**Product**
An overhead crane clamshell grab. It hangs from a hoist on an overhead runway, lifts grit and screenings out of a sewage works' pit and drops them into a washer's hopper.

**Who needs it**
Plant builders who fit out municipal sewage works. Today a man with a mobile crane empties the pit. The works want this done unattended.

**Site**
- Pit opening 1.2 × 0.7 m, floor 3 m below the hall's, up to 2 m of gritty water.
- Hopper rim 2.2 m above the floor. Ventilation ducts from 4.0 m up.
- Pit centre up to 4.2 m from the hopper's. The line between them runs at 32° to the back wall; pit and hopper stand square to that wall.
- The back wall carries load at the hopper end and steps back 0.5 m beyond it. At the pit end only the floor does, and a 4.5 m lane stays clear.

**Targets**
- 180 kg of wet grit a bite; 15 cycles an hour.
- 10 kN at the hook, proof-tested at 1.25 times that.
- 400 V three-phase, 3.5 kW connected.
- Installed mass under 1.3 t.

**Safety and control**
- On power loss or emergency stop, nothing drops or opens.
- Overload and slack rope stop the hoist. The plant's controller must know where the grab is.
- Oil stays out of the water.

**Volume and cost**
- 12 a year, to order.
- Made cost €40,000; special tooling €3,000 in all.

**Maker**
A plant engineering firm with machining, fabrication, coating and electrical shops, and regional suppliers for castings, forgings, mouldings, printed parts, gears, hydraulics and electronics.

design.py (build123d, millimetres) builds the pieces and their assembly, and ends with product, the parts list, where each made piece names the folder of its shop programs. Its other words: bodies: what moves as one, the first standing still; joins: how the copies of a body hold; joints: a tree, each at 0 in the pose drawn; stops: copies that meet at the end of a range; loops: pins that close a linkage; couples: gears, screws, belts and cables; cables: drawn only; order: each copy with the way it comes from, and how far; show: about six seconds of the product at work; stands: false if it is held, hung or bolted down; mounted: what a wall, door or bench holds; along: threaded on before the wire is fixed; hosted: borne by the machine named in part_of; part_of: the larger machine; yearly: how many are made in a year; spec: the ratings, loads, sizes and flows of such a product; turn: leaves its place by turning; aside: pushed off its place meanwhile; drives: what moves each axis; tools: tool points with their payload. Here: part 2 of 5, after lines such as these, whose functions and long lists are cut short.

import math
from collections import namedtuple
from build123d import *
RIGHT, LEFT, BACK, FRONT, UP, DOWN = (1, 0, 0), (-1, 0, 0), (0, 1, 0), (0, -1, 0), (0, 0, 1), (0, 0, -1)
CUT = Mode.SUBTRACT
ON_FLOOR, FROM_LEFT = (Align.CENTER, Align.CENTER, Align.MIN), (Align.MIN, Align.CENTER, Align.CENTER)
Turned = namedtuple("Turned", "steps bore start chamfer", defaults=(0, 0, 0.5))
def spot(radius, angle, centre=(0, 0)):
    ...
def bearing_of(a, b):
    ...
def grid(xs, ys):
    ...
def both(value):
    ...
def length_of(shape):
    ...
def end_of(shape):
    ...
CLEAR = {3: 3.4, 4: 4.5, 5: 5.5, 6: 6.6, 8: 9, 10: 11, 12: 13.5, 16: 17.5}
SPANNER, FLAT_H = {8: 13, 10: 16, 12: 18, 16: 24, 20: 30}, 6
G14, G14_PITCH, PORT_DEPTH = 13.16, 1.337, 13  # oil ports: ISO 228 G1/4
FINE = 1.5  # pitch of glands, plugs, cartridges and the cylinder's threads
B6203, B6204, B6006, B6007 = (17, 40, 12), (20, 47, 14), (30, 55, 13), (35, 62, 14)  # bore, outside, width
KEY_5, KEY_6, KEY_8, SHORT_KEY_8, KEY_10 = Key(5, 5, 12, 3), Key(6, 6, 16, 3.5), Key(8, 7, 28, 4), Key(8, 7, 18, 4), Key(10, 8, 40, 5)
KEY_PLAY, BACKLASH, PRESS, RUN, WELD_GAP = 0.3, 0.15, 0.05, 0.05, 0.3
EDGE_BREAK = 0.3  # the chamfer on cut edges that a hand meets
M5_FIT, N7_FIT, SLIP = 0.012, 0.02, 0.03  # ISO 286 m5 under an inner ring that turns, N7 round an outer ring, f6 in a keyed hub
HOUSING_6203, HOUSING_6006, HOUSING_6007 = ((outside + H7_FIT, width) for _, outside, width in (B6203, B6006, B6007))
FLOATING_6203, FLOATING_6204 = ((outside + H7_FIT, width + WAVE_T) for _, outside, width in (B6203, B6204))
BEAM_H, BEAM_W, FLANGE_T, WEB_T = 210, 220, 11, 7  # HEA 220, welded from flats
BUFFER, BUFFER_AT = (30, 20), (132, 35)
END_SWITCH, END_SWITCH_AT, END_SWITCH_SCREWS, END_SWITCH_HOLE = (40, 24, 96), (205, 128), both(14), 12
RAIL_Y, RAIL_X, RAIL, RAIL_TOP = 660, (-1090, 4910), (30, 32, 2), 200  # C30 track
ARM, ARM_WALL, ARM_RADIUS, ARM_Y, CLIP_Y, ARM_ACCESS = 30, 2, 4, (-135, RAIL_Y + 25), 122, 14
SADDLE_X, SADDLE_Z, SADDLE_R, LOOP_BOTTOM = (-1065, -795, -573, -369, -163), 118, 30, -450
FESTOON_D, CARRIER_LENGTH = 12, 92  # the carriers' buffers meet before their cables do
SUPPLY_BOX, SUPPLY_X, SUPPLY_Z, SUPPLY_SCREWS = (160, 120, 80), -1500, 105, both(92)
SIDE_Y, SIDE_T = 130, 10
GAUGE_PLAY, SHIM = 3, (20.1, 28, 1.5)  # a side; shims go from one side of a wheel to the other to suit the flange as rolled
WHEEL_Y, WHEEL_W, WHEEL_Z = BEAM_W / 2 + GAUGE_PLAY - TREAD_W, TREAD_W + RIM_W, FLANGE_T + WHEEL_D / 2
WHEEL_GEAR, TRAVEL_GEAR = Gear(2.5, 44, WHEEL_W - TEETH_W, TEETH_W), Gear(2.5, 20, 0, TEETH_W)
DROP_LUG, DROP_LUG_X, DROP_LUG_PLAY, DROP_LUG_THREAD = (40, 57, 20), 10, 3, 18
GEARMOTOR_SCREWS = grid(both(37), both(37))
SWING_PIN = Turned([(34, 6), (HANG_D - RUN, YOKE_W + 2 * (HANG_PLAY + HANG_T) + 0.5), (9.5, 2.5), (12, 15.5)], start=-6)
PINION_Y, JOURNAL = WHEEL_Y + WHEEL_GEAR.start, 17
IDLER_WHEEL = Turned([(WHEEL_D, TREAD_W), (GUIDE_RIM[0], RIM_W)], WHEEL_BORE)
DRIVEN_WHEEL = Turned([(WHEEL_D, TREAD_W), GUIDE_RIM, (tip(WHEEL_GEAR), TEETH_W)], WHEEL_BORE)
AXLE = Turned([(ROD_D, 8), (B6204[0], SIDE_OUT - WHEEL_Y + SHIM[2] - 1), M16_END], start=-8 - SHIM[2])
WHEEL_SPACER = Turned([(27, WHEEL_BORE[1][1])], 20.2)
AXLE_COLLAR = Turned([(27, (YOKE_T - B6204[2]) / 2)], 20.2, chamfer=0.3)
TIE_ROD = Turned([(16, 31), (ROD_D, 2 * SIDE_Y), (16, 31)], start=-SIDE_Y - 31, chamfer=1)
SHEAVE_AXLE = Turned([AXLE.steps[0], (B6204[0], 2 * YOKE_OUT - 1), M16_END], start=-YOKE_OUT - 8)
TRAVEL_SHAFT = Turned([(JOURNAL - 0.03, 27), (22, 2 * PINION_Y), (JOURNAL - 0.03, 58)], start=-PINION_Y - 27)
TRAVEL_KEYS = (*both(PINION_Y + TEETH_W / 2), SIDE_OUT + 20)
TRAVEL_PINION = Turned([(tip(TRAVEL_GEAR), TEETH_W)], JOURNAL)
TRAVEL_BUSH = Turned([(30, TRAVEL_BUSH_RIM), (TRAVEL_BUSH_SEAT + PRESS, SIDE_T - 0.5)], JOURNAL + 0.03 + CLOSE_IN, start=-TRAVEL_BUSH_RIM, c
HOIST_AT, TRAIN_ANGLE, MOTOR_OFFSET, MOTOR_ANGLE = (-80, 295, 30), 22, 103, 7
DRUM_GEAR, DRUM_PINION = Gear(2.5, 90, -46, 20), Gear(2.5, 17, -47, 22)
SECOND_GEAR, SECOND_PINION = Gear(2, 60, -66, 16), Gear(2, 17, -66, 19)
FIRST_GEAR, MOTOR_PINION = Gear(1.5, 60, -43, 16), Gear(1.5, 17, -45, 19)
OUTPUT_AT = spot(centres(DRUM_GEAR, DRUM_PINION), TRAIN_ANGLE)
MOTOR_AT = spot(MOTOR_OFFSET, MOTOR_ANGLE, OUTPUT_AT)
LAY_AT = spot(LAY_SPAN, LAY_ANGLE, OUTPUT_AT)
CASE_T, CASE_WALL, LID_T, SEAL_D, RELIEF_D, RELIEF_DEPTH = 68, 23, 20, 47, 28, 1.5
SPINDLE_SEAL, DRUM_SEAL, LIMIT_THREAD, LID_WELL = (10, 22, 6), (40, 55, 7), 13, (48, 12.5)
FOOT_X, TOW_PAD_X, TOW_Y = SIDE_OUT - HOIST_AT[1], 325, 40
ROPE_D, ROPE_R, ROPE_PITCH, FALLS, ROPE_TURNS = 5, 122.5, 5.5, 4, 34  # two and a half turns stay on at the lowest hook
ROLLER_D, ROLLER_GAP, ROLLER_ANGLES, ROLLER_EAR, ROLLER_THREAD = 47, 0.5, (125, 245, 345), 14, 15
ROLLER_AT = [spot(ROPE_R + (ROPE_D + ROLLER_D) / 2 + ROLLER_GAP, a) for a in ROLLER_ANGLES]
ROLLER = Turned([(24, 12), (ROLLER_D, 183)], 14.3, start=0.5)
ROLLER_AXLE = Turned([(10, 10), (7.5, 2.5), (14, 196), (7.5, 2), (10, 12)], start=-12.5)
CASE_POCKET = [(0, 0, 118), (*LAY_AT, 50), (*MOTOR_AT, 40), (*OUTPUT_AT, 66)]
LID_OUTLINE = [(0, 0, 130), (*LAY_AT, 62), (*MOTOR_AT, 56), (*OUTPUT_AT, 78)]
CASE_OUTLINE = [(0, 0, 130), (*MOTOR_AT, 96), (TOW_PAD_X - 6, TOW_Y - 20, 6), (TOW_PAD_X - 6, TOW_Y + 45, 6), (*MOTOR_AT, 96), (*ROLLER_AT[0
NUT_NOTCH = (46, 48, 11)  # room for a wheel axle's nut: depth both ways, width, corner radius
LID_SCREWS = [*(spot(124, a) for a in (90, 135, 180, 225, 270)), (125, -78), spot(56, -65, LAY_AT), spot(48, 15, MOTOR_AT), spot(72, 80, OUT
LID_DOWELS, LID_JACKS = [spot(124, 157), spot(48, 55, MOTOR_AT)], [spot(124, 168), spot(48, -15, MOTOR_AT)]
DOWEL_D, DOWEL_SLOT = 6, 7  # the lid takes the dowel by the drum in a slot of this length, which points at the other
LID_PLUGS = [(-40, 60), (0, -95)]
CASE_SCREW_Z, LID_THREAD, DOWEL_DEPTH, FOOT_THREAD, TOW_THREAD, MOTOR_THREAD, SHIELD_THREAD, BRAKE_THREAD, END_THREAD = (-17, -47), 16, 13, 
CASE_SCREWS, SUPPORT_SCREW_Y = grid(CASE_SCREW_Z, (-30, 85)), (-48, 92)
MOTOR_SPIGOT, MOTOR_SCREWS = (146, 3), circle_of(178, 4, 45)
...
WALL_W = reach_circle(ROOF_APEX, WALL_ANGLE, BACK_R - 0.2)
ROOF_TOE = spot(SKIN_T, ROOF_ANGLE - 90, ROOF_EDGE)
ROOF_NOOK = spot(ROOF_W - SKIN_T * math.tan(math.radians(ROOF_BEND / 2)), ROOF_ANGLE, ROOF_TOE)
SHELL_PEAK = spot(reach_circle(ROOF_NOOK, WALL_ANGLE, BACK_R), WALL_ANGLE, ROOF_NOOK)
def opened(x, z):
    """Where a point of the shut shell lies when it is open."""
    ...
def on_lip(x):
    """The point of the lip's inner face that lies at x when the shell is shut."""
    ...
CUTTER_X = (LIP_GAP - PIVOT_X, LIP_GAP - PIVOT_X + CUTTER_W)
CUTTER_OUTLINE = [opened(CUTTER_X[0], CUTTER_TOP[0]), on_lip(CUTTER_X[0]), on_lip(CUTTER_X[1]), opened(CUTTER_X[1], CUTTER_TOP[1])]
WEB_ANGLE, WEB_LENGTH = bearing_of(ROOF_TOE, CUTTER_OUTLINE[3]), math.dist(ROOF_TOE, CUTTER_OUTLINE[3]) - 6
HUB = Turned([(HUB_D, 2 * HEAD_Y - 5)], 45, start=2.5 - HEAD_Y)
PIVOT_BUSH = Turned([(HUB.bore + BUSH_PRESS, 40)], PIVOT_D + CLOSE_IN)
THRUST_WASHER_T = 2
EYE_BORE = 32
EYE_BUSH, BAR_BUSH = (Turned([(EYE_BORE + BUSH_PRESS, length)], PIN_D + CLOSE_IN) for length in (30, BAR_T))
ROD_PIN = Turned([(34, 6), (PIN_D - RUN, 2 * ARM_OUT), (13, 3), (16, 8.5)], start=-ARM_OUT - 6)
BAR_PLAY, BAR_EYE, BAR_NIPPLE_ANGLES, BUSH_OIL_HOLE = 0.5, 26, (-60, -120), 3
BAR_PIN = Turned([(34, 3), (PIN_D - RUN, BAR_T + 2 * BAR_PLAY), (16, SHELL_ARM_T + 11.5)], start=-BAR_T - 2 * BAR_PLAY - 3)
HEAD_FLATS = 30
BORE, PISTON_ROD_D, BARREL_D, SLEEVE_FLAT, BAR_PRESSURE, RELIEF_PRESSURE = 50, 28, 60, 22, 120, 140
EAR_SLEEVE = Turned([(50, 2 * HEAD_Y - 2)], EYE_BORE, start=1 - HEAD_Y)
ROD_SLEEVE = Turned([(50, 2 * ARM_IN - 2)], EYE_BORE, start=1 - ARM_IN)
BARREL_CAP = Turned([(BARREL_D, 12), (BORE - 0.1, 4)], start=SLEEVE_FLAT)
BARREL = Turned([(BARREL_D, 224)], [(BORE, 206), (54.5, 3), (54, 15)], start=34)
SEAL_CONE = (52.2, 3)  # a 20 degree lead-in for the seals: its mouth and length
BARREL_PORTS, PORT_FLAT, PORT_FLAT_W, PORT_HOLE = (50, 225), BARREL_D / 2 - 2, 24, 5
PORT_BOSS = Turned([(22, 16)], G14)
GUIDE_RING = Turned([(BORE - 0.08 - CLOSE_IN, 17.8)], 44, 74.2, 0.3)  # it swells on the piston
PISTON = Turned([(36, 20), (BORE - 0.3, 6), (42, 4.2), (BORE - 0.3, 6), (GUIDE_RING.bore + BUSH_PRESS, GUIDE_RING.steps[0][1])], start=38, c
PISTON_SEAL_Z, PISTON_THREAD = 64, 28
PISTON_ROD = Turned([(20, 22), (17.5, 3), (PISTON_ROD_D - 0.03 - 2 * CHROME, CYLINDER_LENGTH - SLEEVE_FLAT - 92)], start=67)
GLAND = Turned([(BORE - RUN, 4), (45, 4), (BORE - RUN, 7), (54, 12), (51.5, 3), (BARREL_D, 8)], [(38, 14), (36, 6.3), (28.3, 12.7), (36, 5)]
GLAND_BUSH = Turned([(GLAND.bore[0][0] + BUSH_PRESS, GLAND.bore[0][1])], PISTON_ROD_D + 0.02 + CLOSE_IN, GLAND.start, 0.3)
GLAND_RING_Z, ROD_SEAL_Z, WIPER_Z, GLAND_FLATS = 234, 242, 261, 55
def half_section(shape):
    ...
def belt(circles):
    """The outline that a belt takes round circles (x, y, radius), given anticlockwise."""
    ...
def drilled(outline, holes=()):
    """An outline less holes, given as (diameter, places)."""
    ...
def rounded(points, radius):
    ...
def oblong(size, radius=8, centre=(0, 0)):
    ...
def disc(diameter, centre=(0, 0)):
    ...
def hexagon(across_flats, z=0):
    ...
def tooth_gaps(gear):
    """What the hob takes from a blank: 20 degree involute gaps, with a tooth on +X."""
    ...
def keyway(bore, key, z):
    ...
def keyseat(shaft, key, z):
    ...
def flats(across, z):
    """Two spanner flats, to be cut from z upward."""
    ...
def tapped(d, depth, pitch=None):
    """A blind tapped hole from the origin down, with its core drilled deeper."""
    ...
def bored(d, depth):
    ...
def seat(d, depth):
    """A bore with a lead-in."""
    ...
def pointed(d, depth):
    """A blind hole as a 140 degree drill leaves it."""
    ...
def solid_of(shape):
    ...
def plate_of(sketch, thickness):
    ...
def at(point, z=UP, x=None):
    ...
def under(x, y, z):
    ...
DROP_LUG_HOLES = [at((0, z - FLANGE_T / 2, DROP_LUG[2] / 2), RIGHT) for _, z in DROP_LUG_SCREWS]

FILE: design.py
def make_drop_lug():
    """Astride the flange's edge, it keeps the trolley on the beam; its back, on the side plate, lies at X = 0."""
    depth, height, thickness = DROP_LUG
    throat = SIDE_Y - BEAM_W / 2 - GAUGE_PLAY - DROP_LUG_PLAY
    with BuildPart() as piece:
        with BuildSketch():
            add(oblong((depth, height), 3, (-depth / 2, 0)))
            add(oblong((depth, FLANGE_T + 2 * DROP_LUG_PLAY), 0, (-throat - depth / 2, 0)), mode=CUT)
        extrude(amount=thickness)
        with Locations(*DROP_LUG_HOLES):
            add(tapped(8, DROP_LUG_THREAD), mode=CUT)
    return piece.part


def make_idler_wheel():
    return solid_of(IDLER_WHEEL)


def make_driven_wheel():
    with BuildPart() as piece:
        revolve(half_section(DRIVEN_WHEEL), Axis.Z)
        extrude(tooth_gaps(WHEEL_GEAR), WHEEL_GEAR.width, dir=UP, mode=CUT)
    return piece.part


def axle(shape, spanner):
    with BuildPart() as piece:
        revolve(half_section(shape), Axis.Z)
        extrude(flats(spanner, shape.start), FLAT_H, mode=CUT)
    return piece.part


def make_wheel_axle():
    return axle(AXLE, SPANNER[16])


def make_wheel_spacer():
    return solid_of(WHEEL_SPACER)


def make_axle_collar():
    return solid_of(AXLE_COLLAR)


def make_tie_rod():
    return solid_of(TIE_ROD)


def make_sheave_axle():
    return axle(SHEAVE_AXLE, SPANNER[16])


def make_swing_pin():
    """A screw's head beside one of its flats keeps it from turning."""
    return headed_pin(SWING_PIN)


def make_travel_shaft():
    with BuildPart() as piece:
        revolve(half_section(TRAVEL_SHAFT), Axis.Z)
        for z in TRAVEL_KEYS:
            extrude(keyseat(JOURNAL, KEY_5, z), KEY_5.seat, mode=CUT)
    return piece.part


def keyed_wheel(shape, gear, key, angles=(0,)):
    with BuildPart() as piece:
        revolve(half_section(shape), Axis.Z)
        for angle in angles:
            extrude(Rot(0, 0, angle) * keyway(shape.bore, key, shape.start), length_of(shape), mode=CUT)
        extrude(tooth_gaps(gear), gear.width, dir=UP, mode=CUT)
    return piece.part


def make_travel_pinion():
    return keyed_wheel(TRAVEL_PINION, TRAVEL_GEAR, KEY_5)


def make_travel_bush():
    return solid_of(TRAVEL_BUSH)


# ================================================================ hoist
def footed(circles):
    """An outline whose foot stands on the rear side plate, astride a wheel axle's nut."""
    with BuildSketch() as sketch:
        add(belt(circles))
        add(oblong(NUT_NOTCH, NUT_NOTCH[2], (FOOT_X, WHEEL_Z - HOIST_AT[2])), mode=CUT)
    return sketch.sketch


CASE_FOOT_HOLES, TOW_HOLES = [at((FOOT_X, y, z), LEFT) for z, y in CASE_SCREWS], [at((TOW_PAD_X, TOW_Y, z), RIGHT) for z in CASE_SCREW_Z]
SUPPORT_FOOT_HOLES = [at((FOOT_X, y, SUPPORT_T / 2), LEFT) for y in SUPPORT_SCREW_Y]


def case_outline():
    """With an ear for the lowest roller."""
    with BuildSketch() as sketch:
        add(footed(CASE_OUTLINE))
        add(belt([(0, 0, ROLLER_EAR), (*ROLLER_AT[1], ROLLER_EAR)]))
        fillet(sketch.vertices().sort_by_distance((*spot(CASE_OUTLINE[0][2], ROLLER_ANGLES[1]), 0))[:2], 11)
    return sketch.sketch


def make_gear_case():
    with BuildPart() as piece:
        extrude(case_outline(), CASE_T, dir=DOWN)
        extrude(Pos(0, 0, -CASE_WALL) * belt(CASE_POCKET), CASE_T, dir=DOWN, mode=CUT)
        add(seat(DRUM_SEAL[1], CASE_WALL), mode=CUT)
        with Locations(under(*MOTOR_AT, -CASE_WALL)):
            add(seat(SEAL_D, CASE_WALL), mode=CUT)
        with Locations(under(0, 0, -CASE_WALL)):
            add(seat(*HOUSING_6007), mode=CUT)
        with Locations(under(*OUTPUT_AT, -CASE_WALL), under(*LAY_AT, -CASE_WALL)):
            add(seat(*HOUSING_6203), mode=CUT)
            add(bored(RELIEF_D, B6203[2] + RELIEF_DEPTH), mode=CUT)
        with Locations((*MOTOR_AT, -MOTOR_SPIGOT[1])):
            add(seat(*HOUSING_6006), mode=CUT)
        with Locations(MOTOR_AT):
            add(seat(*MOTOR_SPIGOT), mode=CUT)
            with Locations(*MOTOR_SCREWS):
                add(tapped(6, MOTOR_THREAD), mode=CUT)
        with Locations(*ROLLER_AT):
            add(tapped(10, ROLLER_THREAD), mode=CUT)
        with Locations(*[under(*p, -CASE_T) for p in LID_SCREWS]):
            add(tapped(6, LID_THREAD), mode=CUT)
        with Locations(*[under(*p, -CASE_T) for p in LID_DOWELS]):
            add(bored(DOWEL_D, DOWEL_DEPTH), mode=CUT)
        with Locations(*CASE_FOOT_HOLES):
            add(tapped(10, FOOT_THREAD), mode=CUT)
        with Locations(*TOW_HOLES):
            add(tapped(8, TOW_THREAD), mode=CUT)
    return piece.part


def dowel_slot():
    with BuildSketch() as sketch:
        with Locations(LID_DOWELS[0]):
            SlotOverall(DOWEL_SLOT, DOWEL_D + SLIP, rotation=bearing_of(*LID_DOWELS))
    return sketch.sketch


def make_gear_lid():
    """It is bedded on the case in anaerobic flange sealant; two of its screws, turned into the spare threads, jack it off."""
    holes = [(CLEAR[6], LID_SCREWS), (6, LID_JACKS), (12, LID_PLUGS), (SPINDLE_SEAL[1], [OUTPUT_AT])]
    with BuildPart() as piece:
        extrude(drilled(belt(LID_OUTLINE), holes), LID_T, dir=DOWN)
        add(bored(*LID_WELL), mode=CUT)
        extrude(dowel_slot(), DOWEL_DEPTH, dir=DOWN, mode=CUT)
        with Locations(LID_DOWELS[1]):
            add(bored(DOWEL_D + SLIP, DOWEL_DEPTH), mode=CUT)
        with Locations(under(*OUTPUT_AT, -LID_T)):
            add(seat(*SPINDLE_SEAL[1:]), mode=CUT)
        with Locations(OUTPUT_AT, LAY_AT):
            add(seat(*FLOATING_6203), mode=CUT)
            add(bored(RELIEF_D, B6203[2] + RELIEF_DEPTH), mode=CUT)
        with Locations(*[under(*p, -LID_T) for p in LIMIT_SCREWS]):
            add(tapped(5, LIMIT_THREAD), mode=CUT)
    return piece.part


def make_drum_support():
    with BuildPart() as piece:
        extrude(drilled(footed(SUPPORT_OUTLINE), [(DRUM_SEAL[1], [(0, 0)])]), SUPPORT_T, dir=UP)
        with Locations((0, 0, SUPPORT_T)):
            add(seat(*HOUSING_6007), mode=CUT)
        with Locations(*SUPPORT_FOOT_HOLES):
            add(tapped(10, FOOT_THREAD), mode=CUT)
    return piece.part


def on_drum(angle, z, radius=DRUM_D / 2):
    return at((*spot(radius, angle), z), (*spot(1, angle), 0), UP)


def groove_z(angle):
    """Where the rope lies along the drum, at an angle counted on from the turn that is clamped."""
    return GROOVE_START + ROPE_PITCH * (ROPE_TURNS + 2 - angle / 360)


CLAMP_SEATS = [on_drum(a, groove_z(a) + CLAMP_ROPE) for a in CLAMP_ANGLES]


def make_drum_tube():
    with BuildPart() as turn:
        with BuildLine():
            Helix(ROPE_PITCH, ROPE_PITCH, DRUM_GROOVE_CENTRE, lefthand=True)
        with BuildSketch(Plane.XZ), Locations((DRUM_GROOVE_CENTRE, 0)):
            Circle(DRUM_GROOVE_R)
        sweep(is_frenet=True)
    with BuildPart() as piece:
        revolve(half_section(DRUM_TUBE), Axis.Z)
        with Locations(*[(0, 0, GROOVE_START + k * ROPE_PITCH) for k in range(math.ceil(DRUM_LENGTH / ROPE_PITCH) + 1)]):
            add(turn.part, mode=CUT)
        with Locations(*CLAMP_SEATS):
            add(bored(8, 15), mode=CUT)
    return piece.part


def make_drum_disc():
    """Its spigot centres the tube on the shaft; its rim stands two rope diameters over the rope."""
    with BuildPart() as piece:
        revolve(half_section(DRUM_DISC), Axis.Z)
        with Locations(*DRUM_DISC_HOLES[1]):
            Hole(DRUM_DISC_HOLES[0] / 2)
    return piece.part


def make_rope_roller():
    return solid_of(ROLLER)


def make_roller_axle():
    return solid_of(ROLLER_AXLE)


def make_drum_shaft():
    with BuildPart() as piece:
        revolve(half_section(DRUM_SHAFT), Axis.Z)
        for angle in KEY_PAIR:
            extrude(Rot(0, 0, angle) * keyseat(DRUM_SEAT, KEY_10, DRUM_KEY_Z), KEY_10.height, mode=CUT)
        with Locations(under(0, 0, DRUM_SHAFT.start), Pos(0, 0, end_of(DRUM_SHAFT))):
            add(tapped(10, END_THREAD), mode=CUT)
    return piece.part


def make_drum_wheel():
    return keyed_wheel(DRUM_WHEEL, DRUM_GEAR, KEY_10, KEY_PAIR)


def make_end_washer():
    return solid_of(END_WASHER)


def make_output_shaft():
    with BuildPart() as piece:
        revolve(half_section(OUTPUT_SHAFT), Axis.Z)
        for angle in KEY_PAIR:
            extrude(Rot(0, 0, angle) * keyseat(OUTPUT_SEAT, SHORT_KEY_8, OUTPUT_KEY_Z), SHORT_KEY_8.height, mode=CUT)
        extrude(Pos(0, 0, OUTPUT_SHAFT.start) * oblong((4, 12), 0, (SPINDLE_FLAT[0] + 2, 0)), SPINDLE_FLAT[1], mode=CUT)
        extrude(tooth_gaps(DRUM_PINION), DRUM_PINION.width, dir=UP, mode=CUT)
    return piece.part


def make_lay_shaft():
    with BuildPart() as piece:
        revolve(half_section(LAY_SHAFT), Axis.Z)
        extrude(keyseat(GEAR_SEAT, KEY_6, LAY_KEY_Z), KEY_6.seat, mode=CUT)
        extrude(tooth_gaps(SECOND_PINION), SECOND_PINION.width, dir=UP, mode=CUT)
    return piece.part


def make_second_wheel():
    return keyed_wheel(SECOND_WHEEL, SECOND_GEAR, SHORT_KEY_8, KEY_PAIR)


def make_first_wheel():
    return keyed_wheel(FIRST_WHEEL, FIRST_GEAR, KEY_6)


def make_rotor_shaft():
    with BuildPart() as piece:
        revolve(half_section(ROTOR_SHAFT), Axis.Z)
        for d, z in ROTOR_KEYS:
            extrude(keyseat(d, KEY_5, z), KEY_5.seat, mode=CUT)
        with Locations(under(0, 0, ROTOR_SHAFT.start)):
            add(bored(*PINION_SOCKET), mode=CUT)
    return piece.part


def make_motor_pinion():
    with BuildPart() as piece:
        revolve(half_section(PINION), Axis.Z)
        extrude(tooth_gaps(MOTOR_PINION), MOTOR_PINION.width, dir=UP, mode=CUT)
    return piece.part


PAD, STATOR_SCREW_HOLE = on_drum(270, MOTOR_BOX_Z, MOTOR_PAD), on_drum(*STATOR_SCREW_AT, MOTOR_D / 2)
PAD_HOLES, MOTOR_LEAD = [PAD * Pos(x, 0) for x in (*MOTOR_BOX_SCREWS, MOTOR_EARTH_X)], PAD * Pos(MOTOR_LEAD_X, 0)
COWL_HOLES = [on_drum(a, MOTOR_LENGTH + SHIELD_T / 2, FIN_ROOT) for a in COWL_ANGLES]


def fin_floor(lane):
    return math.sqrt(FIN_ROOT**2 - max(abs(lane) - FIN_GAP / 2, 0) ** 2)


def make_motor_housing():
    """The fan's air runs along the slots between its fins."""
    with BuildPart() as piece:
        revolve(half_section(MOTOR_HOUSING), Axis.Z)
        for side, lanes in FIN_SIDES.items():
            for lane in lanes:
                with BuildSketch(Plane(on_drum(side, FIN_START + MOTOR_LENGTH / 2, fin_floor(lane)))), Locations((0, lane)):
                    SlotCenterToCenter(MOTOR_LENGTH, FIN_GAP)
                extrude(amount=20, mode=CUT)
        with Locations(on_drum(270, FIN_START, MOTOR_PAD)):
            Box(MOTOR_LENGTH, MOTOR_D, 5, align=(Align.MIN, Align.CENTER, Align.MIN), mode=CUT)
        with Locations((0, 0, 12)), Locations(*MOTOR_SCREWS):
            add(bored(CLEAR[6], 12), mode=CUT)
        with Locations((0, 0, MOTOR_LENGTH)), Locations(*SHIELD_SCREWS):
            add(tapped(5, SHIELD_THREAD), mode=CUT)
        with Locations(*PAD_HOLES):
            add(tapped(5, PAD_THREAD), mode=CUT)
        with Locations(MOTOR_LEAD):
            add(bored(MOTOR_LEAD_HOLE, 18), mode=CUT)
        with Locations(STATOR_SCREW_HOLE):
            add(bored(6, 18), mode=CUT)
    return piece.part


def shield_outline():
    with BuildSketch() as sketch:
        Circle(FIN_ROOT)
        with Locations(*SHIELD_SCREWS):
            Circle(SHIELD_EAR)
        fillet([v for v in sketch.vertices() if abs(math.hypot(v.X, v.Y) - FIN_ROOT) < 0.01 and abs(v.Y) > 1], 10)
    return sketch.sketch


def make_end_shield():
    """Of steel, for the brake's disc runs on it."""
    with BuildPart() as piece:
        revolve(half_section(END_SHIELD), Axis.Z)
        extrude(shield_outline(), BRAKE_Z, dir=UP, mode=Mode.INTERSECT)
        with Locations((0, 0, BRAKE_Z)):
            with Locations(*SHIELD_SCREWS):
                add(bored(CLEAR[5], SHIELD_T), mode=CUT)
            with Locations(*BRAKE_SCREWS):
                add(tapped(5, BRAKE_THREAD), mode=CUT)
        with Locations(*COWL_HOLES):
            add(tapped(4, COWL_THREAD), mode=CUT)
    return piece.part


def make_brake_cowl():
    """Over brake and fan: air comes in by the grille in its end, and leaves round the end shield."""
    posts = [on_drum(a, SHIELD_T / 2, COWL_D / 2) for a in COWL_ANGLES]
    with BuildPart() as piece:
        Cylinder(COWL_D / 2, COWL_H, align=ON_FLOOR)
        fillet(piece.edges().group_by(Axis.Z)[-1], 12)
        offset(amount=-COWL_T, openings=piece.faces().sort_by(Axis.Z)[0])
        with Locations(*posts), Locations((0, 0, 0.5)):
            add(bored(12, COWL_D / 2 + 0.5 - FIN_ROOT))
            add(bored(CLEAR[4], 20), mode=CUT)
        with Locations(on_drum(270, COWL_LEAD_Z, COWL_D / 2)):
            add(bored(7, 10), mode=CUT)
        with BuildSketch(Plane.XY.offset(COWL_H)):
            with GridLocations(64, 10, 2, 11):
                Rectangle(60, 6)
            Circle(60, mode=Mode.INTERSECT)
        extrude(amount=-COWL_T, mode=CUT)
    return piece.part


TOW_SCREW_X = [HOIST_AT[0] + z for z in CASE_SCREW_Z]


def make_tow_arm():
    outline = belt([(TOW_SCREW_X[1], 0, TOW_ARM[0] / 2), (TOW_X, 0, TOW_ARM[0] / 2)])
    return plate_of(drilled(outline, [(CLEAR[8], grid(TOW_SCREW_X, [0])), (8, [(TOW_X, 0)])]), TOW_ARM[1])


def make_tow_pin():
    return solid_of(TOW_PIN)


# ================================================================ cubicle and reel
BOARD_POSTS = [(BOARD_AT[0] + x, BOARD_AT[1] + y) for x, y in BOARD_HOLES]


def make_back_plate():
    holes = [(CLEAR[6], COVER_SCREWS), (CLEAR[8], CUBICLE_SCREWS), (4, DIN_SCREWS), (3, BOARD_POSTS), (5, [*BRACKET_SCREWS, PANEL_EARTH]), (20, grid(SOCKET_X, [SOCKET_Y]))]
    return plate_of(drilled(oblong(BACK_PLATE, COVER_RADIUS), holes), BACK_PLATE[2])


def make_cover_gasket():
    with BuildPart() as piece:
        with BuildSketch():
            RectangleRounded(COVER_W + 2, COVER_H + 2, COVER_RADIUS)
            RectangleRounded(COVER_W - 14, COVER_H - 14, COVER_RADIUS - 4, mode=CUT)
        extrude(amount=GASKET_FREE)
    return piece.part


def cover_body(wall):
    """The cover's outside, or with a wall the room in it."""
    foot = GASKET_T - 10
    with BuildPart() as shape:
        with BuildSketch(Plane.YZ):
            Polygon((-COVER_H / 2, foot), (COVER_H / 2, foot), COVER_BROW, (COVER_FACE[1], COVER_DEPTH), (COVER_FACE[0], COVER_DEPTH), COVER_CHIN, align=None)
            if wall:
                offset(amount=-wall, kind=Kind.INTERSECTION)
        extrude(amount=COVER_W, both=True)
        with BuildSketch(Plane.XZ):
            wide, narrow = COVER_W / 2 - wall, COVER_W / 2 - COVER_DRAFT - wall
            Polygon((-wide, foot), (wide, foot), (narrow, COVER_DEPTH + 1), (-narrow, COVER_DEPTH + 1), align=None)
        extrude(amount=COVER_H, both=True, mode=Mode.INTERSECT)
        fillet([edge for edge in shape.edges() if edge.center().Z > 0], COVER_RADIUS - wall)
        split(bisect_by=Plane.XY.offset(GASKET_T - wall), keep=Keep.TOP)
        with BuildSketch(Plane.XY.offset(COVER_SEAT - wall)), Locations(*[(x + math.copysign(COVER_RECESS, x), y) for x, y in COVER_SCREWS]):
            SlotCenterToCenter(2 * COVER_RECESS, COVER_RECESS + 2 * wall)
        extrude(amount=COVER_RADIUS, mode=CUT)
    return shape.part


def make_cubicle_cover():
    with BuildPart() as piece:
        add(cover_body(0))
        add(cover_body(COVER_T), mode=CUT)
        with Locations((0, 0, COVER_SEAT)), Locations(*COVER_SCREWS):
            add(bored(COVER_POST.steps[1][0] + 0.6, 2 * COVER_T), mode=CUT)
        with BuildSketch(Plane.XY.offset(COVER_DEPTH)), Locations((0, CREASE_Y)):
            SlotOverall(COVER_W - 52, 4)
        extrude(amount=-1, mode=CUT)
    return piece.part


def pillar_thread(d):
    return 2 * d + 4


def pillar(shape, thread):
    with BuildPart() as piece:
        revolve(half_section(shape), Axis.Z)
        with Locations(under(0, 0, 0), Pos(0, 0, end_of(shape))):
            add(tapped(thread, pillar_thread(thread)), mode=CUT)
    return piece.part


def make_cover_post():
    return pillar(COVER_POST, 6)


def make_cubicle_spacer():
    return pillar(CUBICLE_SPACER, 8)


def make_sensor_board():
    return plate_of(drilled(oblong(BOARD, 0), [(3.2, BOARD_HOLES)]), BOARD[2])


def make_sensor_bracket():
    return plate_of(drilled(rounded(BRACKET_OUTLINE, 3), [(CLEAR[5], BRACKET_SCREWS + SENSOR_SCREWS)]), BRACKET_T)


REEL_SPINDLE_AT = [(REEL_AT[0] + x, REEL_AT[1] + y) for x, y in SPINDLE_SCREWS]


def make_reel_arm():
    outline = belt([(*REEL_AT, 42), (*REEL_ARM_SCREWS[1], 16), (*REEL_ARM_SCREWS[0], 16)])
    return plate_of(drilled(outline, [(CLEAR[8], REEL_ARM_SCREWS), (CLEAR[6], REEL_SPINDLE_AT), (20, [REEL_AT])]), REEL_ARM_T)


def make_reel_flange():
    return plate_of(drilled(disc(REEL_D), [(REEL_CAP + 1, [(0, 0)]), (CLEAR[5], REEL_SCREWS), (REEL_GROMMET.steps[0][0], [LEAD_EYE])]), REEL_T)


# ================================================================ hook block
GROOVE_CENTRE = (SHEAVE_PITCH_D - ROPE_D) / 2 + GROOVE_R


def make_sheave():
    with BuildPart() as piece:
        revolve(half_section(SHEAVE), Axis.Z)
        with BuildSketch(Plane.XZ):
            with BuildLine():
                root = CenterArc((GROOVE_CENTRE, 0), GROOVE_R, 90 + GROOVE_ANGLE, 180 - 2 * GROOVE_ANGLE)
                upper, lower = PolarLine(root @ 0, 10, GROOVE_ANGLE), PolarLine(root @ 1, 10, -GROOVE_ANGLE)
                Line(upper @ 1, lower @ 1)
            make_face()
        revolve(axis=Axis.Z, mode=CUT)
    return piece.part


def make_sheave_cover():
    """Half a guard; its rim, at Z = 0, meets the other half's."""
    low, high, depth = ROPE_WINDOW
    with BuildPart() as piece:
        Cylinder(SHEAVE_COVER.steps[0][0] / 2, length_of(SHEAVE_COVER), align=ON_FLOOR)
        fillet(piece.edges().group_by(Axis.Z)[-1], COVER_EDGE)
        Cylinder(COVER_DISH[0] / 2, COVER_DISH[1], align=ON_FLOOR, mode=CUT)
        with Locations((0, 0, COVER_DISH[1] - COVER_BOSS[1])):
            Cylinder(COVER_BOSS[0] / 2, COVER_BOSS[1], align=ON_FLOOR)
        Hole(SHEAVE_COVER.bore / 2)
        extrude(oblong((high - low, 140), 0, ((low + high) / 2, 0)), depth, mode=CUT)
    return piece.part


SWIVEL_HOLE = at((SWIVEL_SCREW[0], SWIVEL_SPOT[1], 0), BACK)


def make_crosshead():
    """Turned along Z; +X is up in the block."""
    with BuildPart() as piece:
        revolve(half_section(CROSSHEAD), Axis.Z)
        with Locations((CROSSHEAD_FLATS[0] - 15, 0, 0), (CROSSHEAD_FLATS[1] + 15, 0, 0)):
            Box(30, 80, 80, mode=CUT)
        with Locations(at((CROSSHEAD_FLATS[1], 0, 0), RIGHT)):
            for d, floor in (NUT_WELL, (THRUST[1] + 0.1, THRUST_Z), (SHANK_HOLE, CROSSHEAD_FLATS[0])):
                add(bored(d, CROSSHEAD_FLATS[1] - floor), mode=CUT)
        with Locations(SWIVEL_HOLE):
            Cylinder(SWIVEL_SPOT[0] / 2, SWIVEL_SPOT[1], align=ON_FLOOR, mode=CUT)
            add(bored(6, SWIVEL_SPOT[1]), mode=CUT)
    return piece.part


# ================================================================ head
PIVOTS, EARS = grid(both(PIVOT_X), [0]), grid(both(EAR[0]), [EAR[1]])

KEEPERS = [(x, (PIVOT_D + KEEPER[1]) / 2 - KEEPER_BITE) for x, _ in PIVOTS] + [(x, z - (PIN_D + KEEPER[1]) / 2 + KEEPER_BITE) for x, z in EARS]
KEEPER_SCREWS = [(x + side, z) for x, z in KEEPERS for side in KEEPER_HOLES]


def make_head_plate():
    holes = [(TUBE_SEAT + WELD_GAP, [(0, TUBE_Z)]), (PIVOT_D, PIVOTS), (PIN_D, EARS), (8, KEEPER_SCREWS), (LEAD_HOLE[2], [LEAD_HOLE[:2]]), (2 * PIN_NOTCH[2], grid(both(PIN_NOTCH[0]), [PIN_NOTCH[1]]))]
    with BuildSketch() as outline:
        Polygon(*HEAD_FLANK, *[(-x, z) for x, z in HEAD_FLANK[::-1]], align=None)
        fillet(outline.vertices().group_by(Axis.Y)[0], 25)
        with Locations(*EARS):
            Circle(EAR_R)
        fillet([v for v in outline.vertices() if abs(v.Y - HEAD_TOP) < 0.01], 30)
        with Locations((0, VALVE_Z)):
            RectangleRounded(*HOSE_WINDOW, 8, mode=CUT)
    return plate_of(drilled(outline.sketch, holes), HEAD_T)


def make_head_tube():
    return solid_of(HEAD_TUBE)


def make_bridge():
    return plate_of(drilled(oblong(BRIDGE, 3), [(EYE_D + WELD_GAP, grid(both(EYE_R), [0]))]), BRIDGE[2])


def make_lifting_eye():
    with BuildPart() as piece:
        with BuildLine(Plane.XZ):
            Line((-EYE_R, 0), (-EYE_R, EYE_LEG))
            CenterArc((0, EYE_LEG), EYE_R, 180, -180)
            Line((EYE_R, EYE_LEG), (EYE_R, 0))
        with BuildSketch():
            with Locations((-EYE_R, 0)):
                Circle(EYE_D / 2)
        sweep()
    return piece.part


def make_keel_plate():
    return plate_of(oblong(KEEL, 5), KEEL[2])


CANOPY_VALVE_SCREWS = [(x, VALVE_Y + y) for x, y in VALVE_SCREWS]
CHECK_AT = (PORT_X[0], VALVE_Y + RISER_Y)
JUNCTION_HOLES = [(JUNCTION_AT[0] + x, JUNCTION_AT[1] + 20) for x in JUNCTION_SCREWS]


def make_canopy():
    holes = [(CLEAR[8], CANOPY_VALVE_SCREWS), (26, [CHECK_AT]), (5, JUNCTION_HOLES), (8, [WIRE_EYE_AT])]
    return plate_of(drilled(oblong(CANOPY, 4, (0, -HEAD_OUT - CANOPY[1] / 2)), holes), CANOPY[2])


def make_canopy_stay():
    with BuildPart() as piece:
        with BuildSketch():
            with Locations((CANOPY[0] / 2, TUBE_Z)):
                Rectangle(STAY_W, CANOPY_Z - TUBE_Z, align=(Align.MAX, Align.MIN))
            with Locations((0, TUBE_Z)):
                Circle(TUBE_SEAT / 2 + 0.2, mode=CUT)
        extrude(amount=CANOPY[2])
    return piece.part


def make_cover_ring():
    with BuildPart() as piece:
        revolve(half_section(COVER_RING), Axis.Z)
        with BuildSketch(Plane.XZ), Locations((COVER_RING.steps[0][0] / 2, 0)):
            Polygon((0, 0), (-RING_BEVEL, 0), (0, -RING_BEVEL), align=None)
        revolve(axis=Axis.Z, mode=CUT)
        with Locations(*PACK_SCREWS):
            add(tapped(8, RING_THREAD), mode=CUT)
    return piece.part


COVER_PORTS = grid(PORT_X, [COVER_PORT_Z])


def make_pump_cover():
    with BuildPart() as piece:
        revolve(half_section(TANK_COVER), Axis.Z)
        with Locations((0, 0, end_of(TANK_COVER))):
            with Locations(*PACK_SCREWS):
                add(bored(CLEAR[8], end_of(TANK_COVER)), mode=CUT)
            with Locations(*COVER_PORTS):
                add(tapped(*OIL_PORT), mode=CUT)
                add(bored(TRANSFER_D, length_of(TANK_COVER)), mode=CUT)
        with Locations(*[under(*p, TANK_COVER.start) for p in PACK_RODS]):
            add(tapped(8, ROD_THREAD), mode=CUT)
    return piece.part


def make_motor_cover():
    with BuildPart() as piece:
        revolve(half_section(TANK_COVER), Axis.Z)
        with Locations((0, 0, end_of(TANK_COVER))):
            with Locations(*PACK_SCREWS):
                add(bored(CLEAR[8], end_of(TANK_COVER)), mode=CUT)
            with Locations(*FAR_PORTS):
                add(bored(20, length_of(TANK_COVER)), mode=CUT)
    return piece.part


def make_pack_rod():
    return solid_of(PACK_ROD)


def make_transfer_tube():
    return solid_of(TRANSFER_TUBE)


def make_bell_housing():
    with BuildPart() as piece:
        revolve(half_section(BELL), Axis.Z)
        with Locations(*BELL_SCREWS):
            add(bored(CLEAR[8], BELL_LENGTH), mode=CUT)
        with Locations(*PACK_RODS):
            add(bored(CLEAR[8], BELL.steps[1][1]), mode=CUT)
        with Locations(*PUMP_SCREWS):
            add(tapped(6, PUMP_THREAD), mode=CUT)
    return piece.part


HALF_W, HALF_D, HALF_H = (size / 2 for size in VALVE_BLOCK)
OIL_PORT = (G14, PORT_DEPTH, G14_PITCH)
PLUG_THREAD = (12, 9, FINE)
VALVE_LANDS, REAM_STOCK, REAM_SHORT = [d for d, _ in CHECK_CAVITY[:-1]], 0.2, 0.6
CROSS_GALLERIES = [at((HALF_W, RISER_Y, z), RIGHT) for z in both(HOSE_ROW)]
CHECK_SEATS = [at((PORT_X[0], RISER_Y, HALF_H)), under(PORT_X[2], RISER_Y, -HALF_H)]
RELIEF_SEATS = [at((side * HALF_W, RELIEF_Y, 0), (side, 0, 0), UP) for side in both(1)]
SHOCK_SEATS, TANK_RISER_Y = [at((0, HALF_D, z), BACK, RIGHT) for z in both(HOSE_ROW)], -18
TANK_RISER = at((0, TANK_RISER_Y, HALF_H))  # it joins the shock valves' noses to the tank's port
VALVE_HOLES = [  # places, their thread, and the bores beyond it
    ([at((x, -HALF_D, 0), FRONT) for x in both(PORT_X[2])], OIL_PORT, [(GALLERY_D, HALF_D + RISER_Y)]),
    ([at((0, -HALF_D, 0), FRONT)], OIL_PORT, [(GALLERY_D, HALF_D + RELIEF_Y + 4)]),
    ([at((x, HALF_D, z), BACK) for x, z in HOSE_PORTS], OIL_PORT, [(GALLERY_D - 2, HALF_D - RISER_Y)]),
    *[([place], (16, 11, FINE), CHECK_CAVITY) for place in CHECK_SEATS],
    (CROSS_GALLERIES, PLUG_THREAD, [(GALLERY_D, HALF_W + PORT_X[2] - 4)]),
    ([at((x, y, HALF_H)) for x, y in VALVE_SCREWS], (8, 14), []),
    *[([seat], (16, 12, FINE), [(GALLERY_D - 2, HALF_W + 1), *RELIEF_CAVITY]) for seat in RELIEF_SEATS],
    (SHOCK_SEATS, (16, 12, FINE), [(GALLERY_D - 2, HALF_D - TANK_RISER_Y), *RELIEF_CAVITY]),
    ([TANK_RISER], PLUG_THREAD, [(GALLERY_D - 1, HALF_H + HOSE_ROW + 4), (PLUG_THREAD[0] - FINE, HALF_H - HOSE_ROW)]),
]


def make_valve_block():
    """Closing: left port, upper check valve, upper cross gallery, caps. Opening: right port, lower check valve, lower cross gallery, rods.
    Each gallery passes the pilot of the other's valve, so the shells are locked both ways until the pump drives them.
    The middle port is the tank's; each relief joins its own port to it, and each shock valve its own cross gallery."""
    with BuildPart() as piece:
        Box(*VALVE_BLOCK)
        for places, thread, bores in VALVE_HOLES:
            with Locations(*places):
                add(tapped(*thread), mode=CUT)
                for d, depth in bores:
                    add(pointed(d - REAM_STOCK * (d in VALVE_LANDS), depth), mode=CUT)
                    add(bored(d, depth - REAM_SHORT), mode=CUT)
    return piece.part


def kept_pin(shape):
    """A greased pin with a slot on +X for its keeper plate."""
    radius = (shape.steps[0][0] + RUN) / 2
    with BuildPart() as piece:
        revolve(half_section(shape), Axis.Z)
        extrude(Pos(0, 0, HEAD_OUT - KEEPER_PLAY) * oblong((20, 60), 0, (radius - KEEPER_BITE - KEEPER_PLAY + 10, 0)), KEEPER[2] + 2 * KEEPER_PLAY, mode=CUT)
        with Locations((0, 0, end_of(shape))):
            add(bored(8, NIPPLE_DEPTH), mode=CUT)
            add(bored(GREASE_BORE, end_of(shape) - GREASE_END), mode=CUT)
        with Locations(at((radius, 0, GREASE_Z), RIGHT)):
            add(bored(GREASE_HOLE, radius), mode=CUT)
    return piece.part


def make_pivot_pin():
    return kept_pin(PIVOT_PIN)


def make_ear_pin():
    return kept_pin(EAR_PIN)


def make_keeper_plate():
    return plate_of(drilled(oblong(KEEPER, 4), [(CLEAR[8], grid(KEEPER_HOLES, [0]))]), KEEPER[2])


# ================================================================ shells
def bent_section(flat, radius, angle, leg):
    """Plate of SKIN_T along X up to the origin, bent up by angle, with a leg beyond."""
    centre = (0, radius + SKIN_T)
    with BuildSketch(Plane.XZ) as sketch:
        with BuildLine():
            ends = []
            for r in (radius, radius + SKIN_T):
                Line((-flat, centre[1] - r), (0, centre[1] - r))
                arc = CenterArc(centre, r, -90, angle)
                ends.append(PolarLine(arc @ 1, leg, angle) @ 1 if leg else arc @ 1)
            Line(*ends)
            Line((-flat, 0), (-flat, SKIN_T))
        make_face()
    return sketch.sketch


ROOF_SETBACK = (ROOF_R + SKIN_T) * math.tan(math.radians(ROOF_BEND / 2))


def make_shell_back():
    with BuildPart() as piece:
        extrude(bent_section(BACK_FLAT, BACK_R, BACK_ARC, 0), SHELL_W / 2, both=True)
        chamfer(piece.faces().sort_by(SortBy.AREA)[:4].edges(), SKIN_BREAK)
    return piece.part


def make_shell_roof():
    with BuildPart() as piece:
        extrude(bent_section(ROOF_W - ROOF_SETBACK, ROOF_R, ROOF_BEND, WALL_W - ROOF_SETBACK), SHELL_W / 2, both=True)
        chamfer(piece.faces().sort_by(SortBy.AREA)[:4].edges(), SKIN_BREAK)
    return piece.part


def shell_inside(arc_from, free_edge):
    """A plate that fills the shell under its roof and back, from arc_from up; free_edge closes it."""
    with BuildSketch() as sketch:
        with BuildLine():
            arc = CenterArc((0, 0), BACK_R, arc_from, bearing_of((0, 0), SHELL_PEAK) - arc_from)
            Polyline(arc @ 1, ROOF_NOOK, ROOF_TOE, *free_edge, arc @ 0)
        make_face()
        fillet(sketch.vertices().sort_by_distance((*ROOF_NOOK, 0))[0], ROOF_R + 0.5)
    return sketch.sketch


SIDE_BACK = CUTTER_X[0] + 14
SIDE_EDGE = [CUTTER_OUTLINE[3], opened(SIDE_BACK, CUTTER_TOP[0] + 1), on_lip(SIDE_BACK)]


def make_shell_side():
    """The edges that no weld covers are broken."""
    free = Wire.make_polygon([ROOF_TOE, *SIDE_EDGE], close=False)
    with BuildPart() as piece:
        extrude(shell_inside(0, SIDE_EDGE), CHEEK_T, dir=UP)
        chamfer([edge for edge in piece.edges().filter_by(Plane.XY) if free.distance_to((edge.center().X, edge.center().Y, 0)) < 0.01], EDGE_BREAK)
    return piece.part


def make_shell_rib():
    return plate_of(shell_inside(RIB_ARC, []), RIB_T)


def make_corner_web():
    with BuildPart() as piece:
        with BuildSketch():
            Polygon((0, 0), (WEB_LENGTH, 0), (WEB_LENGTH, 6), (0, WEB_W), align=None)
        extrude(amount=SKIN_T)
    return piece.part


def bevel_section(thickness, edge, inward, up):
    """The wedge that is ground off along a cutting edge, down to its land."""
    rise = thickness - LAND + 1
    with BuildSketch(Plane(edge, x_dir=inward, z_dir=Vector(inward).cross(Vector(up)))) as sketch:
        Polygon((-1, LAND - math.tan(math.radians(BEVEL))), (rise / math.tan(math.radians(BEVEL)), LAND + rise), (-1, LAND + rise), align=None)
    return sketch.sketch


def make_lip():
    with BuildPart() as piece:
        extrude(oblong((SHELL_W, LIP_W), 0, (0, LIP_W / 2)), LIP_T)
        extrude(bevel_section(LIP_T, (0, 0, 0), BACK, UP), SHELL_W, both=True, mode=CUT)
    return piece.part


def cutter(up):
    with BuildPart() as piece:
        with BuildSketch():
            Polygon(*CUTTER_OUTLINE, align=None)
        extrude(amount=CUTTER_T)
        extrude(bevel_section(CUTTER_T, (*CUTTER_OUTLINE[0], 0 if up == UP else CUTTER_T), (*opened(1, 0), 0), up), SHELL_W, both=True, mode=CUT)
    return piece.part


def make_near_cutter():
    return cutter(UP)


def make_far_cutter():
    return cutter(DOWN)


def arm_plate(before=(), after=()):
    """A shell arm; before and after are levers for the synchronising bar, below and above the hub."""
    base = [(*spot(3, ROOF_ANGLE + 90, spot(along, ROOF_ANGLE, ROOF_EDGE)), 3) for along in ARM_BASE]
    outline = belt([(0, 0, 42), *[(*p, 25) for p in before], *base, *[(*p, 25) for p in after]])
    holes = [(HUB_D + WELD_GAP, [(0, 0)]), (PIN_D, [LUG]), *[(16, [p]) for p in (*before, *after)]]
    return plate_of(drilled(outline, holes), SHELL_ARM_T)


def make_upper_lever_arm():
    return arm_plate(after=[UPPER_LEVER])


def make_lower_lever_arm():
    return arm_plate(before=[LOWER_LEVER])


def make_shell_hub():
    return solid_of(HUB)


def make_pivot_bush():
    return solid_of(PIVOT_BUSH)


def make_thrust_washer():
    return plate_of(drilled(disc(HUB_D), [(PIVOT_D + 0.5, [(0, 0)])]), THRUST_WASHER_T)


BAR_EYES = [(0, 0), (BAR_LENGTH, 0)]
BAR_NIPPLES = [at((*spot(BAR_EYE, a, eye), BAR_T / 2), (*spot(1, a), 0), UP) for eye, a in zip(BAR_EYES, BAR_NIPPLE_ANGLES)]
BUSH_HOLE = at((BAR_BUSH.steps[0][0] / 2, 0, BAR_T / 2), RIGHT)


def make_sync_bar():
    """One on each side of the rods: with one lip blocked, the pair carries a cylinder's whole force. Each eye is greased from below."""
    with BuildSketch() as outline:
        Rectangle(BAR_LENGTH, BAR_W, align=(Align.MIN, Align.CENTER))
        with Locations(*BAR_EYES):
            Circle(BAR_EYE)
        fillet([v for v in outline.vertices() if abs(abs(v.Y) - BAR_W / 2) < 0.01], 15)
    with BuildPart() as piece:
        extrude(drilled(outline.sketch, [(EYE_BORE, BAR_EYES)]), BAR_T, dir=UP)
        with Locations(*BAR_NIPPLES):
            add(bored(6, BAR_EYE / 2), mode=CUT)
    return piece.part


def make_bar_bush():
    with BuildPart() as piece:
        revolve(half_section(BAR_BUSH), Axis.Z)
        with Locations(BUSH_HOLE):
            add(bored(BUSH_OIL_HOLE, 6), mode=CUT)
    return piece.part


def headed_pin(shape):
    with BuildPart() as piece:
        revolve(half_section(shape), Axis.Z)
        extrude(flats(HEAD_FLATS, shape.start), shape.steps[0][1], mode=CUT)
    return piece.part


def make_bar_pin():
    return headed_pin(BAR_PIN)


def make_rod_pin():
    return headed_pin(ROD_PIN)


# ================================================================ cylinders
ROD_NIPPLE = at((-ROD_SLEEVE.steps[0][0] / 2, 0, 0), LEFT)


def sleeve(shape):
    with BuildPart() as piece:
        revolve(half_section(shape), Axis.Z)
        with Locations((SLEEVE_FLAT + 5, 0, 0)):
            Box(10, 60, 2 * length_of(shape), mode=CUT)
    return piece.part


def make_ear_sleeve():
    return sleeve(EAR_SLEEVE)


def make_rod_sleeve():
    with BuildPart() as piece:
        add(sleeve(ROD_SLEEVE))
        with Locations(ROD_NIPPLE):
            add(bored(8, 12), mode=CUT)
    return piece.part


def make_eye_bush():
    return solid_of(EYE_BUSH)


def make_barrel_cap():
    return solid_of(BARREL_CAP)


def make_barrel():
    with BuildPart() as piece:
        revolve(half_section(BARREL), Axis.Z)
        with Locations(under(0, 0, BARREL.start + BARREL.bore[0][1])):
            Cone(SEAL_CONE[0] / 2, BORE / 2, SEAL_CONE[1], align=ON_FLOOR, mode=CUT)
        with Locations(*[at((PORT_FLAT, 0, z), RIGHT, UP) for z in BARREL_PORTS]):
            Box(PORT_FLAT_W, 40, 5, align=ON_FLOOR, mode=CUT)
            add(bored(PORT_HOLE, 6), mode=CUT)
    return piece.part


def make_port_boss():
    return solid_of(PORT_BOSS)


def make_piston():
    with BuildPart() as piece:
        revolve(half_section(PISTON), Axis.Z)
        extrude(flats(HEAD_FLATS, PISTON.start), 2 * FLAT_H, mode=CUT)
        with Locations((0, 0, end_of(PISTON))):
            add(tapped(20, PISTON_THREAD, FINE), mode=CUT)
    return piece.part


def make_piston_rod():
    return solid_of(PISTON_ROD)


def make_cylinder_gland():
    with BuildPart() as piece:
        revolve(half_section(GLAND), Axis.Z)
        extrude(flats(GLAND_FLATS, end_of(GLAND) - FLAT_H), FLAT_H, mode=CUT)
    return piece.part


def make_guide_ring():
    return solid_of(GUIDE_RING)


def make_gland_bush():
    return solid_of(GLAND_BUSH)


# ================================================================ bought parts
def make_cap_screw(d, length):
    with BuildPart() as piece:
        revolve(half_section(Turned([(d, length), ({3: 5.5, 4: 7, 5: 8.5, 6: 10, 8: 13, 10: 16}[d], d)], start=-length, chamfer=0)), Axis.Z)
        extrude(hexagon(0.8 * d, d), -0.55 * d, mode=CUT)
    return piece.part


def make_button_screw(d, length):
    head, high = {4: (7.6, 2.2), 5: (9.5, 2.75), 6: (10.5, 3.3)}[d]
    with BuildPart() as piece:
        Cylinder(head / 2, high, align=ON_FLOOR)
        fillet(piece.edges().group_by(Axis.Z)[-1], 0.8 * high)
        add(bored(d, length))
        extrude(hexagon(0.6 * d, high), -0.6 * high, mode=CUT)
    return piece.part


def make_set_screw(d, length):
    with BuildPart() as piece:
        add(bored(d, length))
        extrude(hexagon(d / 2), -0.6 * d, mode=CUT)
    return piece.part


def make_hex_bolt(d, length):
    with BuildPart() as piece:
        extrude(hexagon(SPANNER[d]), {8: 5.3, 10: 6.4, 12: 7.5, 16: 10}[d])
        add(bored(d, length))
    return piece.part


def make_nut(d, height):
    return plate_of(drilled(hexagon(SPANNER[d]), [(d, [(0, 0)])]), height)


def make_lock_nut():
    with BuildPart() as piece:
        add(make_nut(20, HOOK_NUT_H))
        with Locations((0, 0, HOOK_NUT_H)):
            Cone(14.1, 12, 5, align=ON_FLOOR)
        Hole(10)
    return piece.part


def make_ring(bore, outside, width):
    return solid_of(Turned([(outside, width)], bore, chamfer=0))


def ball_track(size, play=0):
    return Pos(0, 0, size[2] / 2) * Solid.make_torus((size[0] + size[1]) / 4, 0.145 * (size[1] - size[0]) + play)


def make_inner_ring(size):
    with BuildPart() as piece:
        add(make_ring(size[0], size[0] + 0.32 * (size[1] - size[0]), size[2]))
        add(ball_track(size, 0.2), mode=CUT)
    return piece.part


def make_outer_ring(size):
    # Balls and seals are drawn as part of it
    with BuildPart() as piece:
        add(make_ring(size[0] + 0.32 * (size[1] - size[0]) + 0.55, size[1], size[2]))
        add(ball_track(size))
    return piece.part


def make_o_ring(bore, cord):
    with BuildPart() as piece:
        Torus((bore + cord) / 2, cord / 2)
    return piece.part


def make_key(key):
    with BuildPart() as piece:
        extrude(keyseat(2 * key.seat, key, 0), key.height)
    return piece.part


def make_fitting(thread, length, spanner, height, nose=(), bore=0):
    """A threaded shank, a hexagon on it, and a round nose of (diameter, length) steps."""
    with BuildPart() as piece:
        extrude(hexagon(spanner), height)
        add(bored(thread, length))
        if nose:
            revolve(half_section(Turned(list(nose), start=height, chamfer=0)), Axis.Z)
        if bore:
            Hole(bore / 2)
    return piece.part


def make_cable_gland():
    return make_fitting(20, 8, 24, 5, [(20, 4), (24, 13), (19, 3)], 12.6)


def make_buffer():
    return solid_of(Turned([(8, 16), BUFFER], start=-16, chamfer=1))


def make_girder_clip():
    with BuildPart() as piece:
        with BuildSketch(Plane.YZ):
            toe = BEAM_W / 2 - CLIP_Y
            Polygon((toe - 12, -FLANGE_T - 8), (toe - 4, -FLANGE_T - 12), (12, -FLANGE_T - 12), (12, 0), (toe + 2, 0), (toe + 2, -FLANGE_T), (toe - 12, -FLANGE_T), align=None)
        extrude(amount=13, both=True)
        Hole(4)
    return piece.part


def track_section(grow, wall, slot):
    with BuildSketch(Plane.YZ) as sketch:
        with Locations((0, -RAIL[1] / 2)):
            Rectangle(RAIL[0] + 2 * (grow + wall), RAIL[1] + 2 * (grow + wall))
            Rectangle(RAIL[0] + 2 * grow, RAIL[1] + 2 * grow, mode=CUT)
        with Locations((0, -RAIL[1])):
            Rectangle(slot, 10, mode=CUT)
    return sketch.sketch


def make_festoon_rail():
    with BuildPart() as piece:
        extrude(track_section(-RAIL[2], RAIL[2], 10), RAIL_X[1] - RAIL_X[0])
    return piece.part


def make_rail_hanger():
    with BuildPart() as piece:
        extrude(track_section(0, 2.5, 18), 20, both=True)
        Box(40, RAIL[0] + 5, BEAM_H - RAIL_TOP, align=ON_FLOOR)
        Cylinder(4, BEAM_H - RAIL_TOP, align=ON_FLOOR, mode=CUT)
    return piece.part


def make_carrier(clamp=False, towed=False):
    """Rollers or a clamp block in the track, a plate through its slot, a saddle with a bar that clamps the cables, and buffers; origin on the saddle's axis.
    The one that is towed has a tongue with an upright slot for the trolley's pin."""
    floor = RAIL_TOP - RAIL[1] + RAIL[2] - SADDLE_Z
    with BuildPart() as piece:
        with BuildSketch(Plane.XZ):
            Circle(SADDLE_R)
            split(bisect_by=Plane.XZ, keep=Keep.BOTTOM)
        extrude(amount=25, both=True)
        Box(50, 4, floor + 20, align=ON_FLOOR)
        with Locations((0, 0, SADDLE_R + FESTOON_D - 0.3)):
            Box(20, 50, 3, align=ON_FLOOR)
        with Locations((0, 0, SADDLE_R / 2)):
            Cylinder(6, CARRIER_LENGTH, rotation=(0, 90, 0))
        if towed:
            with BuildSketch(Plane.XZ), Locations((0, HOIST_AT[2] + TOW_Y - SADDLE_Z)):
                with Locations((0, 12)):
                    RectangleRounded(36, 80, 4)
                SlotOverall(36, TOW_PIN.steps[0][0] + 0.4, 90, mode=CUT)
            extrude(amount=2, both=True)
        if clamp:
            with Locations((0, 0, floor)):
                Box(50, RAIL[0] - 2 * RAIL[2], RAIL[1] - 2 * RAIL[2], align=ON_FLOOR)
        else:
            with Locations(*[at((x, 0, floor + 13.8), BACK) for x in both(16)]):
                Cylinder(13.8, RAIL[0] - 2 * RAIL[2] - 0.6)
    return piece.part


def make_junction_box(size, screws, screw, glands):
    """A sealed box on two lugs; glands are the places of its M20 holes."""
    with BuildPart() as piece:
        extrude(oblong(size, 6), size[2])
        with Locations((0, 0, 3)):
            Box(size[0] - 16, size[1] - 16, size[2] - 11, align=ON_FLOOR, mode=CUT)
        with Locations((0, 0, 3)):
            Box(size[0] - 30, 12, 8, align=ON_FLOOR)
        extrude(drilled(belt([(*p, 8) for p in screws]), [(CLEAR[screw], screws)]), 3)
        with Locations(*glands):
            add(bored(20, 9), mode=CUT)
    return piece.part


SUPPLY_STRIP, SUPPLY_STRIP_AT = (140, 26, 30), (0, 20, 3)
SUPPLY_GLANDS = [at((x, SUPPLY_STRIP_AT[1], SUPPLY_BOX[2])) for x in (-45, -10, 25, 60)]
SUPPLY_END = (0, 0, SUPPLY_STRIP_AT[2] + SUPPLY_STRIP[2] - SUPPLY_BOX[2], UP)
JUNCTION_GLANDS = [at((0, -8, JUNCTION_BOX[2])), at((0, JUNCTION_BOX[1] / 2, 17), BACK, RIGHT)]


MOTOR_BOX_GLANDS = [at((-10, 0, MOTOR_BOX[2])), at((MOTOR_BOX[0] / 2, 0, 30), RIGHT)]


def make_motor_box():
    """A window in its floor, with a gasket round it, takes the winding's leads and the earth screw."""
    with BuildPart() as piece:
        add(make_junction_box(MOTOR_BOX, grid(MOTOR_BOX_SCREWS, [0]), 5, MOTOR_BOX_GLANDS))
        Box(MOTOR_BOX[0] - 16, 24, 12, align=ON_FLOOR, mode=CUT)
        with Locations((0, 21, 3)):
            Box(44, 14, 12, align=ON_FLOOR)
    return piece.part


def make_plug():
    """On its socket's axis; the cable leaves toward +Y."""
    with BuildPart() as piece:
        revolve(half_section(Turned([(27, 18), (24, PLUG_ELBOW - 13)], [(23, 10), (0, PLUG_ELBOW - 5)], 8, 0)), Axis.Z)
        fillet(piece.edges().group_by(Axis.Z)[-1], 2)
        with Locations(at((0, 0, PLUG_ELBOW), BACK)):
            Cylinder(10, PLUG_ELBOW, align=ON_FLOOR)
    return piece.part


def make_end_switch():
    with BuildPart() as piece:
        extrude(oblong(END_SWITCH, 3), END_SWITCH[2])
        add(bored(END_SWITCH_HOLE - 0.5, SIDE_T + 8))
        with Locations(*[under(x, 0, 0) for x in END_SWITCH_SCREWS]):
            add(bored(5, 12), mode=CUT)
    return piece.part


def make_gearmotor_case():
    with BuildPart() as piece:
        extrude(drilled(oblong((90, 90)), [(CLEAR[6], GEARMOTOR_SCREWS)]), 10)
        revolve(half_section(Turned([(78, 75), (86, 12), *[(80, 5), (86, 5)] * 9, (86.5, 55)], start=10, chamfer=1)), Axis.Z)
        with Locations((0, -52, 130)):
            Box(56, 36, 70)
        Cylinder(14.2, 40, align=ON_FLOOR, mode=CUT)
    return piece.part


def make_hollow_hub(shape, key):
    with BuildPart() as piece:
        revolve(half_section(shape), Axis.Z)
        extrude(keyway(shape.bore, key, shape.start), length_of(shape), mode=CUT)
    return piece.part


def make_stator():
    hollow = (STATOR_BORE + 6, WINDING[1])
    return solid_of(Turned([WINDING, (STATOR_D, CORE_LENGTH), WINDING], [hollow, (STATOR_BORE, CORE_LENGTH), hollow], STATOR_Z - WINDING[1], 1))


def make_circlip():
    with BuildPart() as piece:
        add(make_ring(CIRCLIP_GROOVE[0], 17.6, 1))
        Box(10, 1, 3, align=FROM_LEFT, mode=CUT)
    return piece.part


def make_fan():
    """Straight blades, for it runs both ways."""
    with BuildPart() as piece:
        add(make_hollow_hub(Turned([(FAN_D - 30, 2), (28, FAN_SEAT[1] - 2)], FAN_SEAT[0] - PRESS), KEY_5))
        with PolarLocations(13, 7):
            Box(FAN_D / 2 - 13, 2, FAN_SEAT[1] - 1, align=(Align.MIN, Align.CENTER, Align.MIN))
    return piece.part


def make_brake_magnet():
    with BuildPart() as piece:
        revolve(half_section(Turned([(BRAKE_D, 6), (BRAKE_D - 4, 1), (BRAKE_D, BRAKE_H - 15)], 32, 8, 0)), Axis.Z)
        with Locations(*BRAKE_SCREWS):
            Cylinder(4.5, 8, align=ON_FLOOR)
            Hole(CLEAR[5] / 2)
    return piece.part


def make_limit_switch():
    ears = grid([0], both(36))
    with BuildPart() as piece:
        extrude(drilled(belt([(0, 0, 26), (*ears[1], 7), (0, 0, 26), (*ears[0], 7)]), [(CLEAR[5], ears)]), 5)
        Cylinder(26, 32, align=ON_FLOOR)
        Cylinder(9.2, 18.7, align=ON_FLOOR, mode=CUT)
    return piece.part


def make_limit_hub():
    with BuildPart() as piece:
        Cylinder(9, 18, align=ON_FLOOR)
        with BuildSketch():
            Circle(5.02)
            split(bisect_by=Plane.YZ.offset(SPINDLE_FLAT[0] + 0.02), keep=Keep.BOTTOM)
        extrude(amount=18, mode=CUT)
        Cylinder(5.02, 2, align=ON_FLOOR, mode=CUT)
    return piece.part
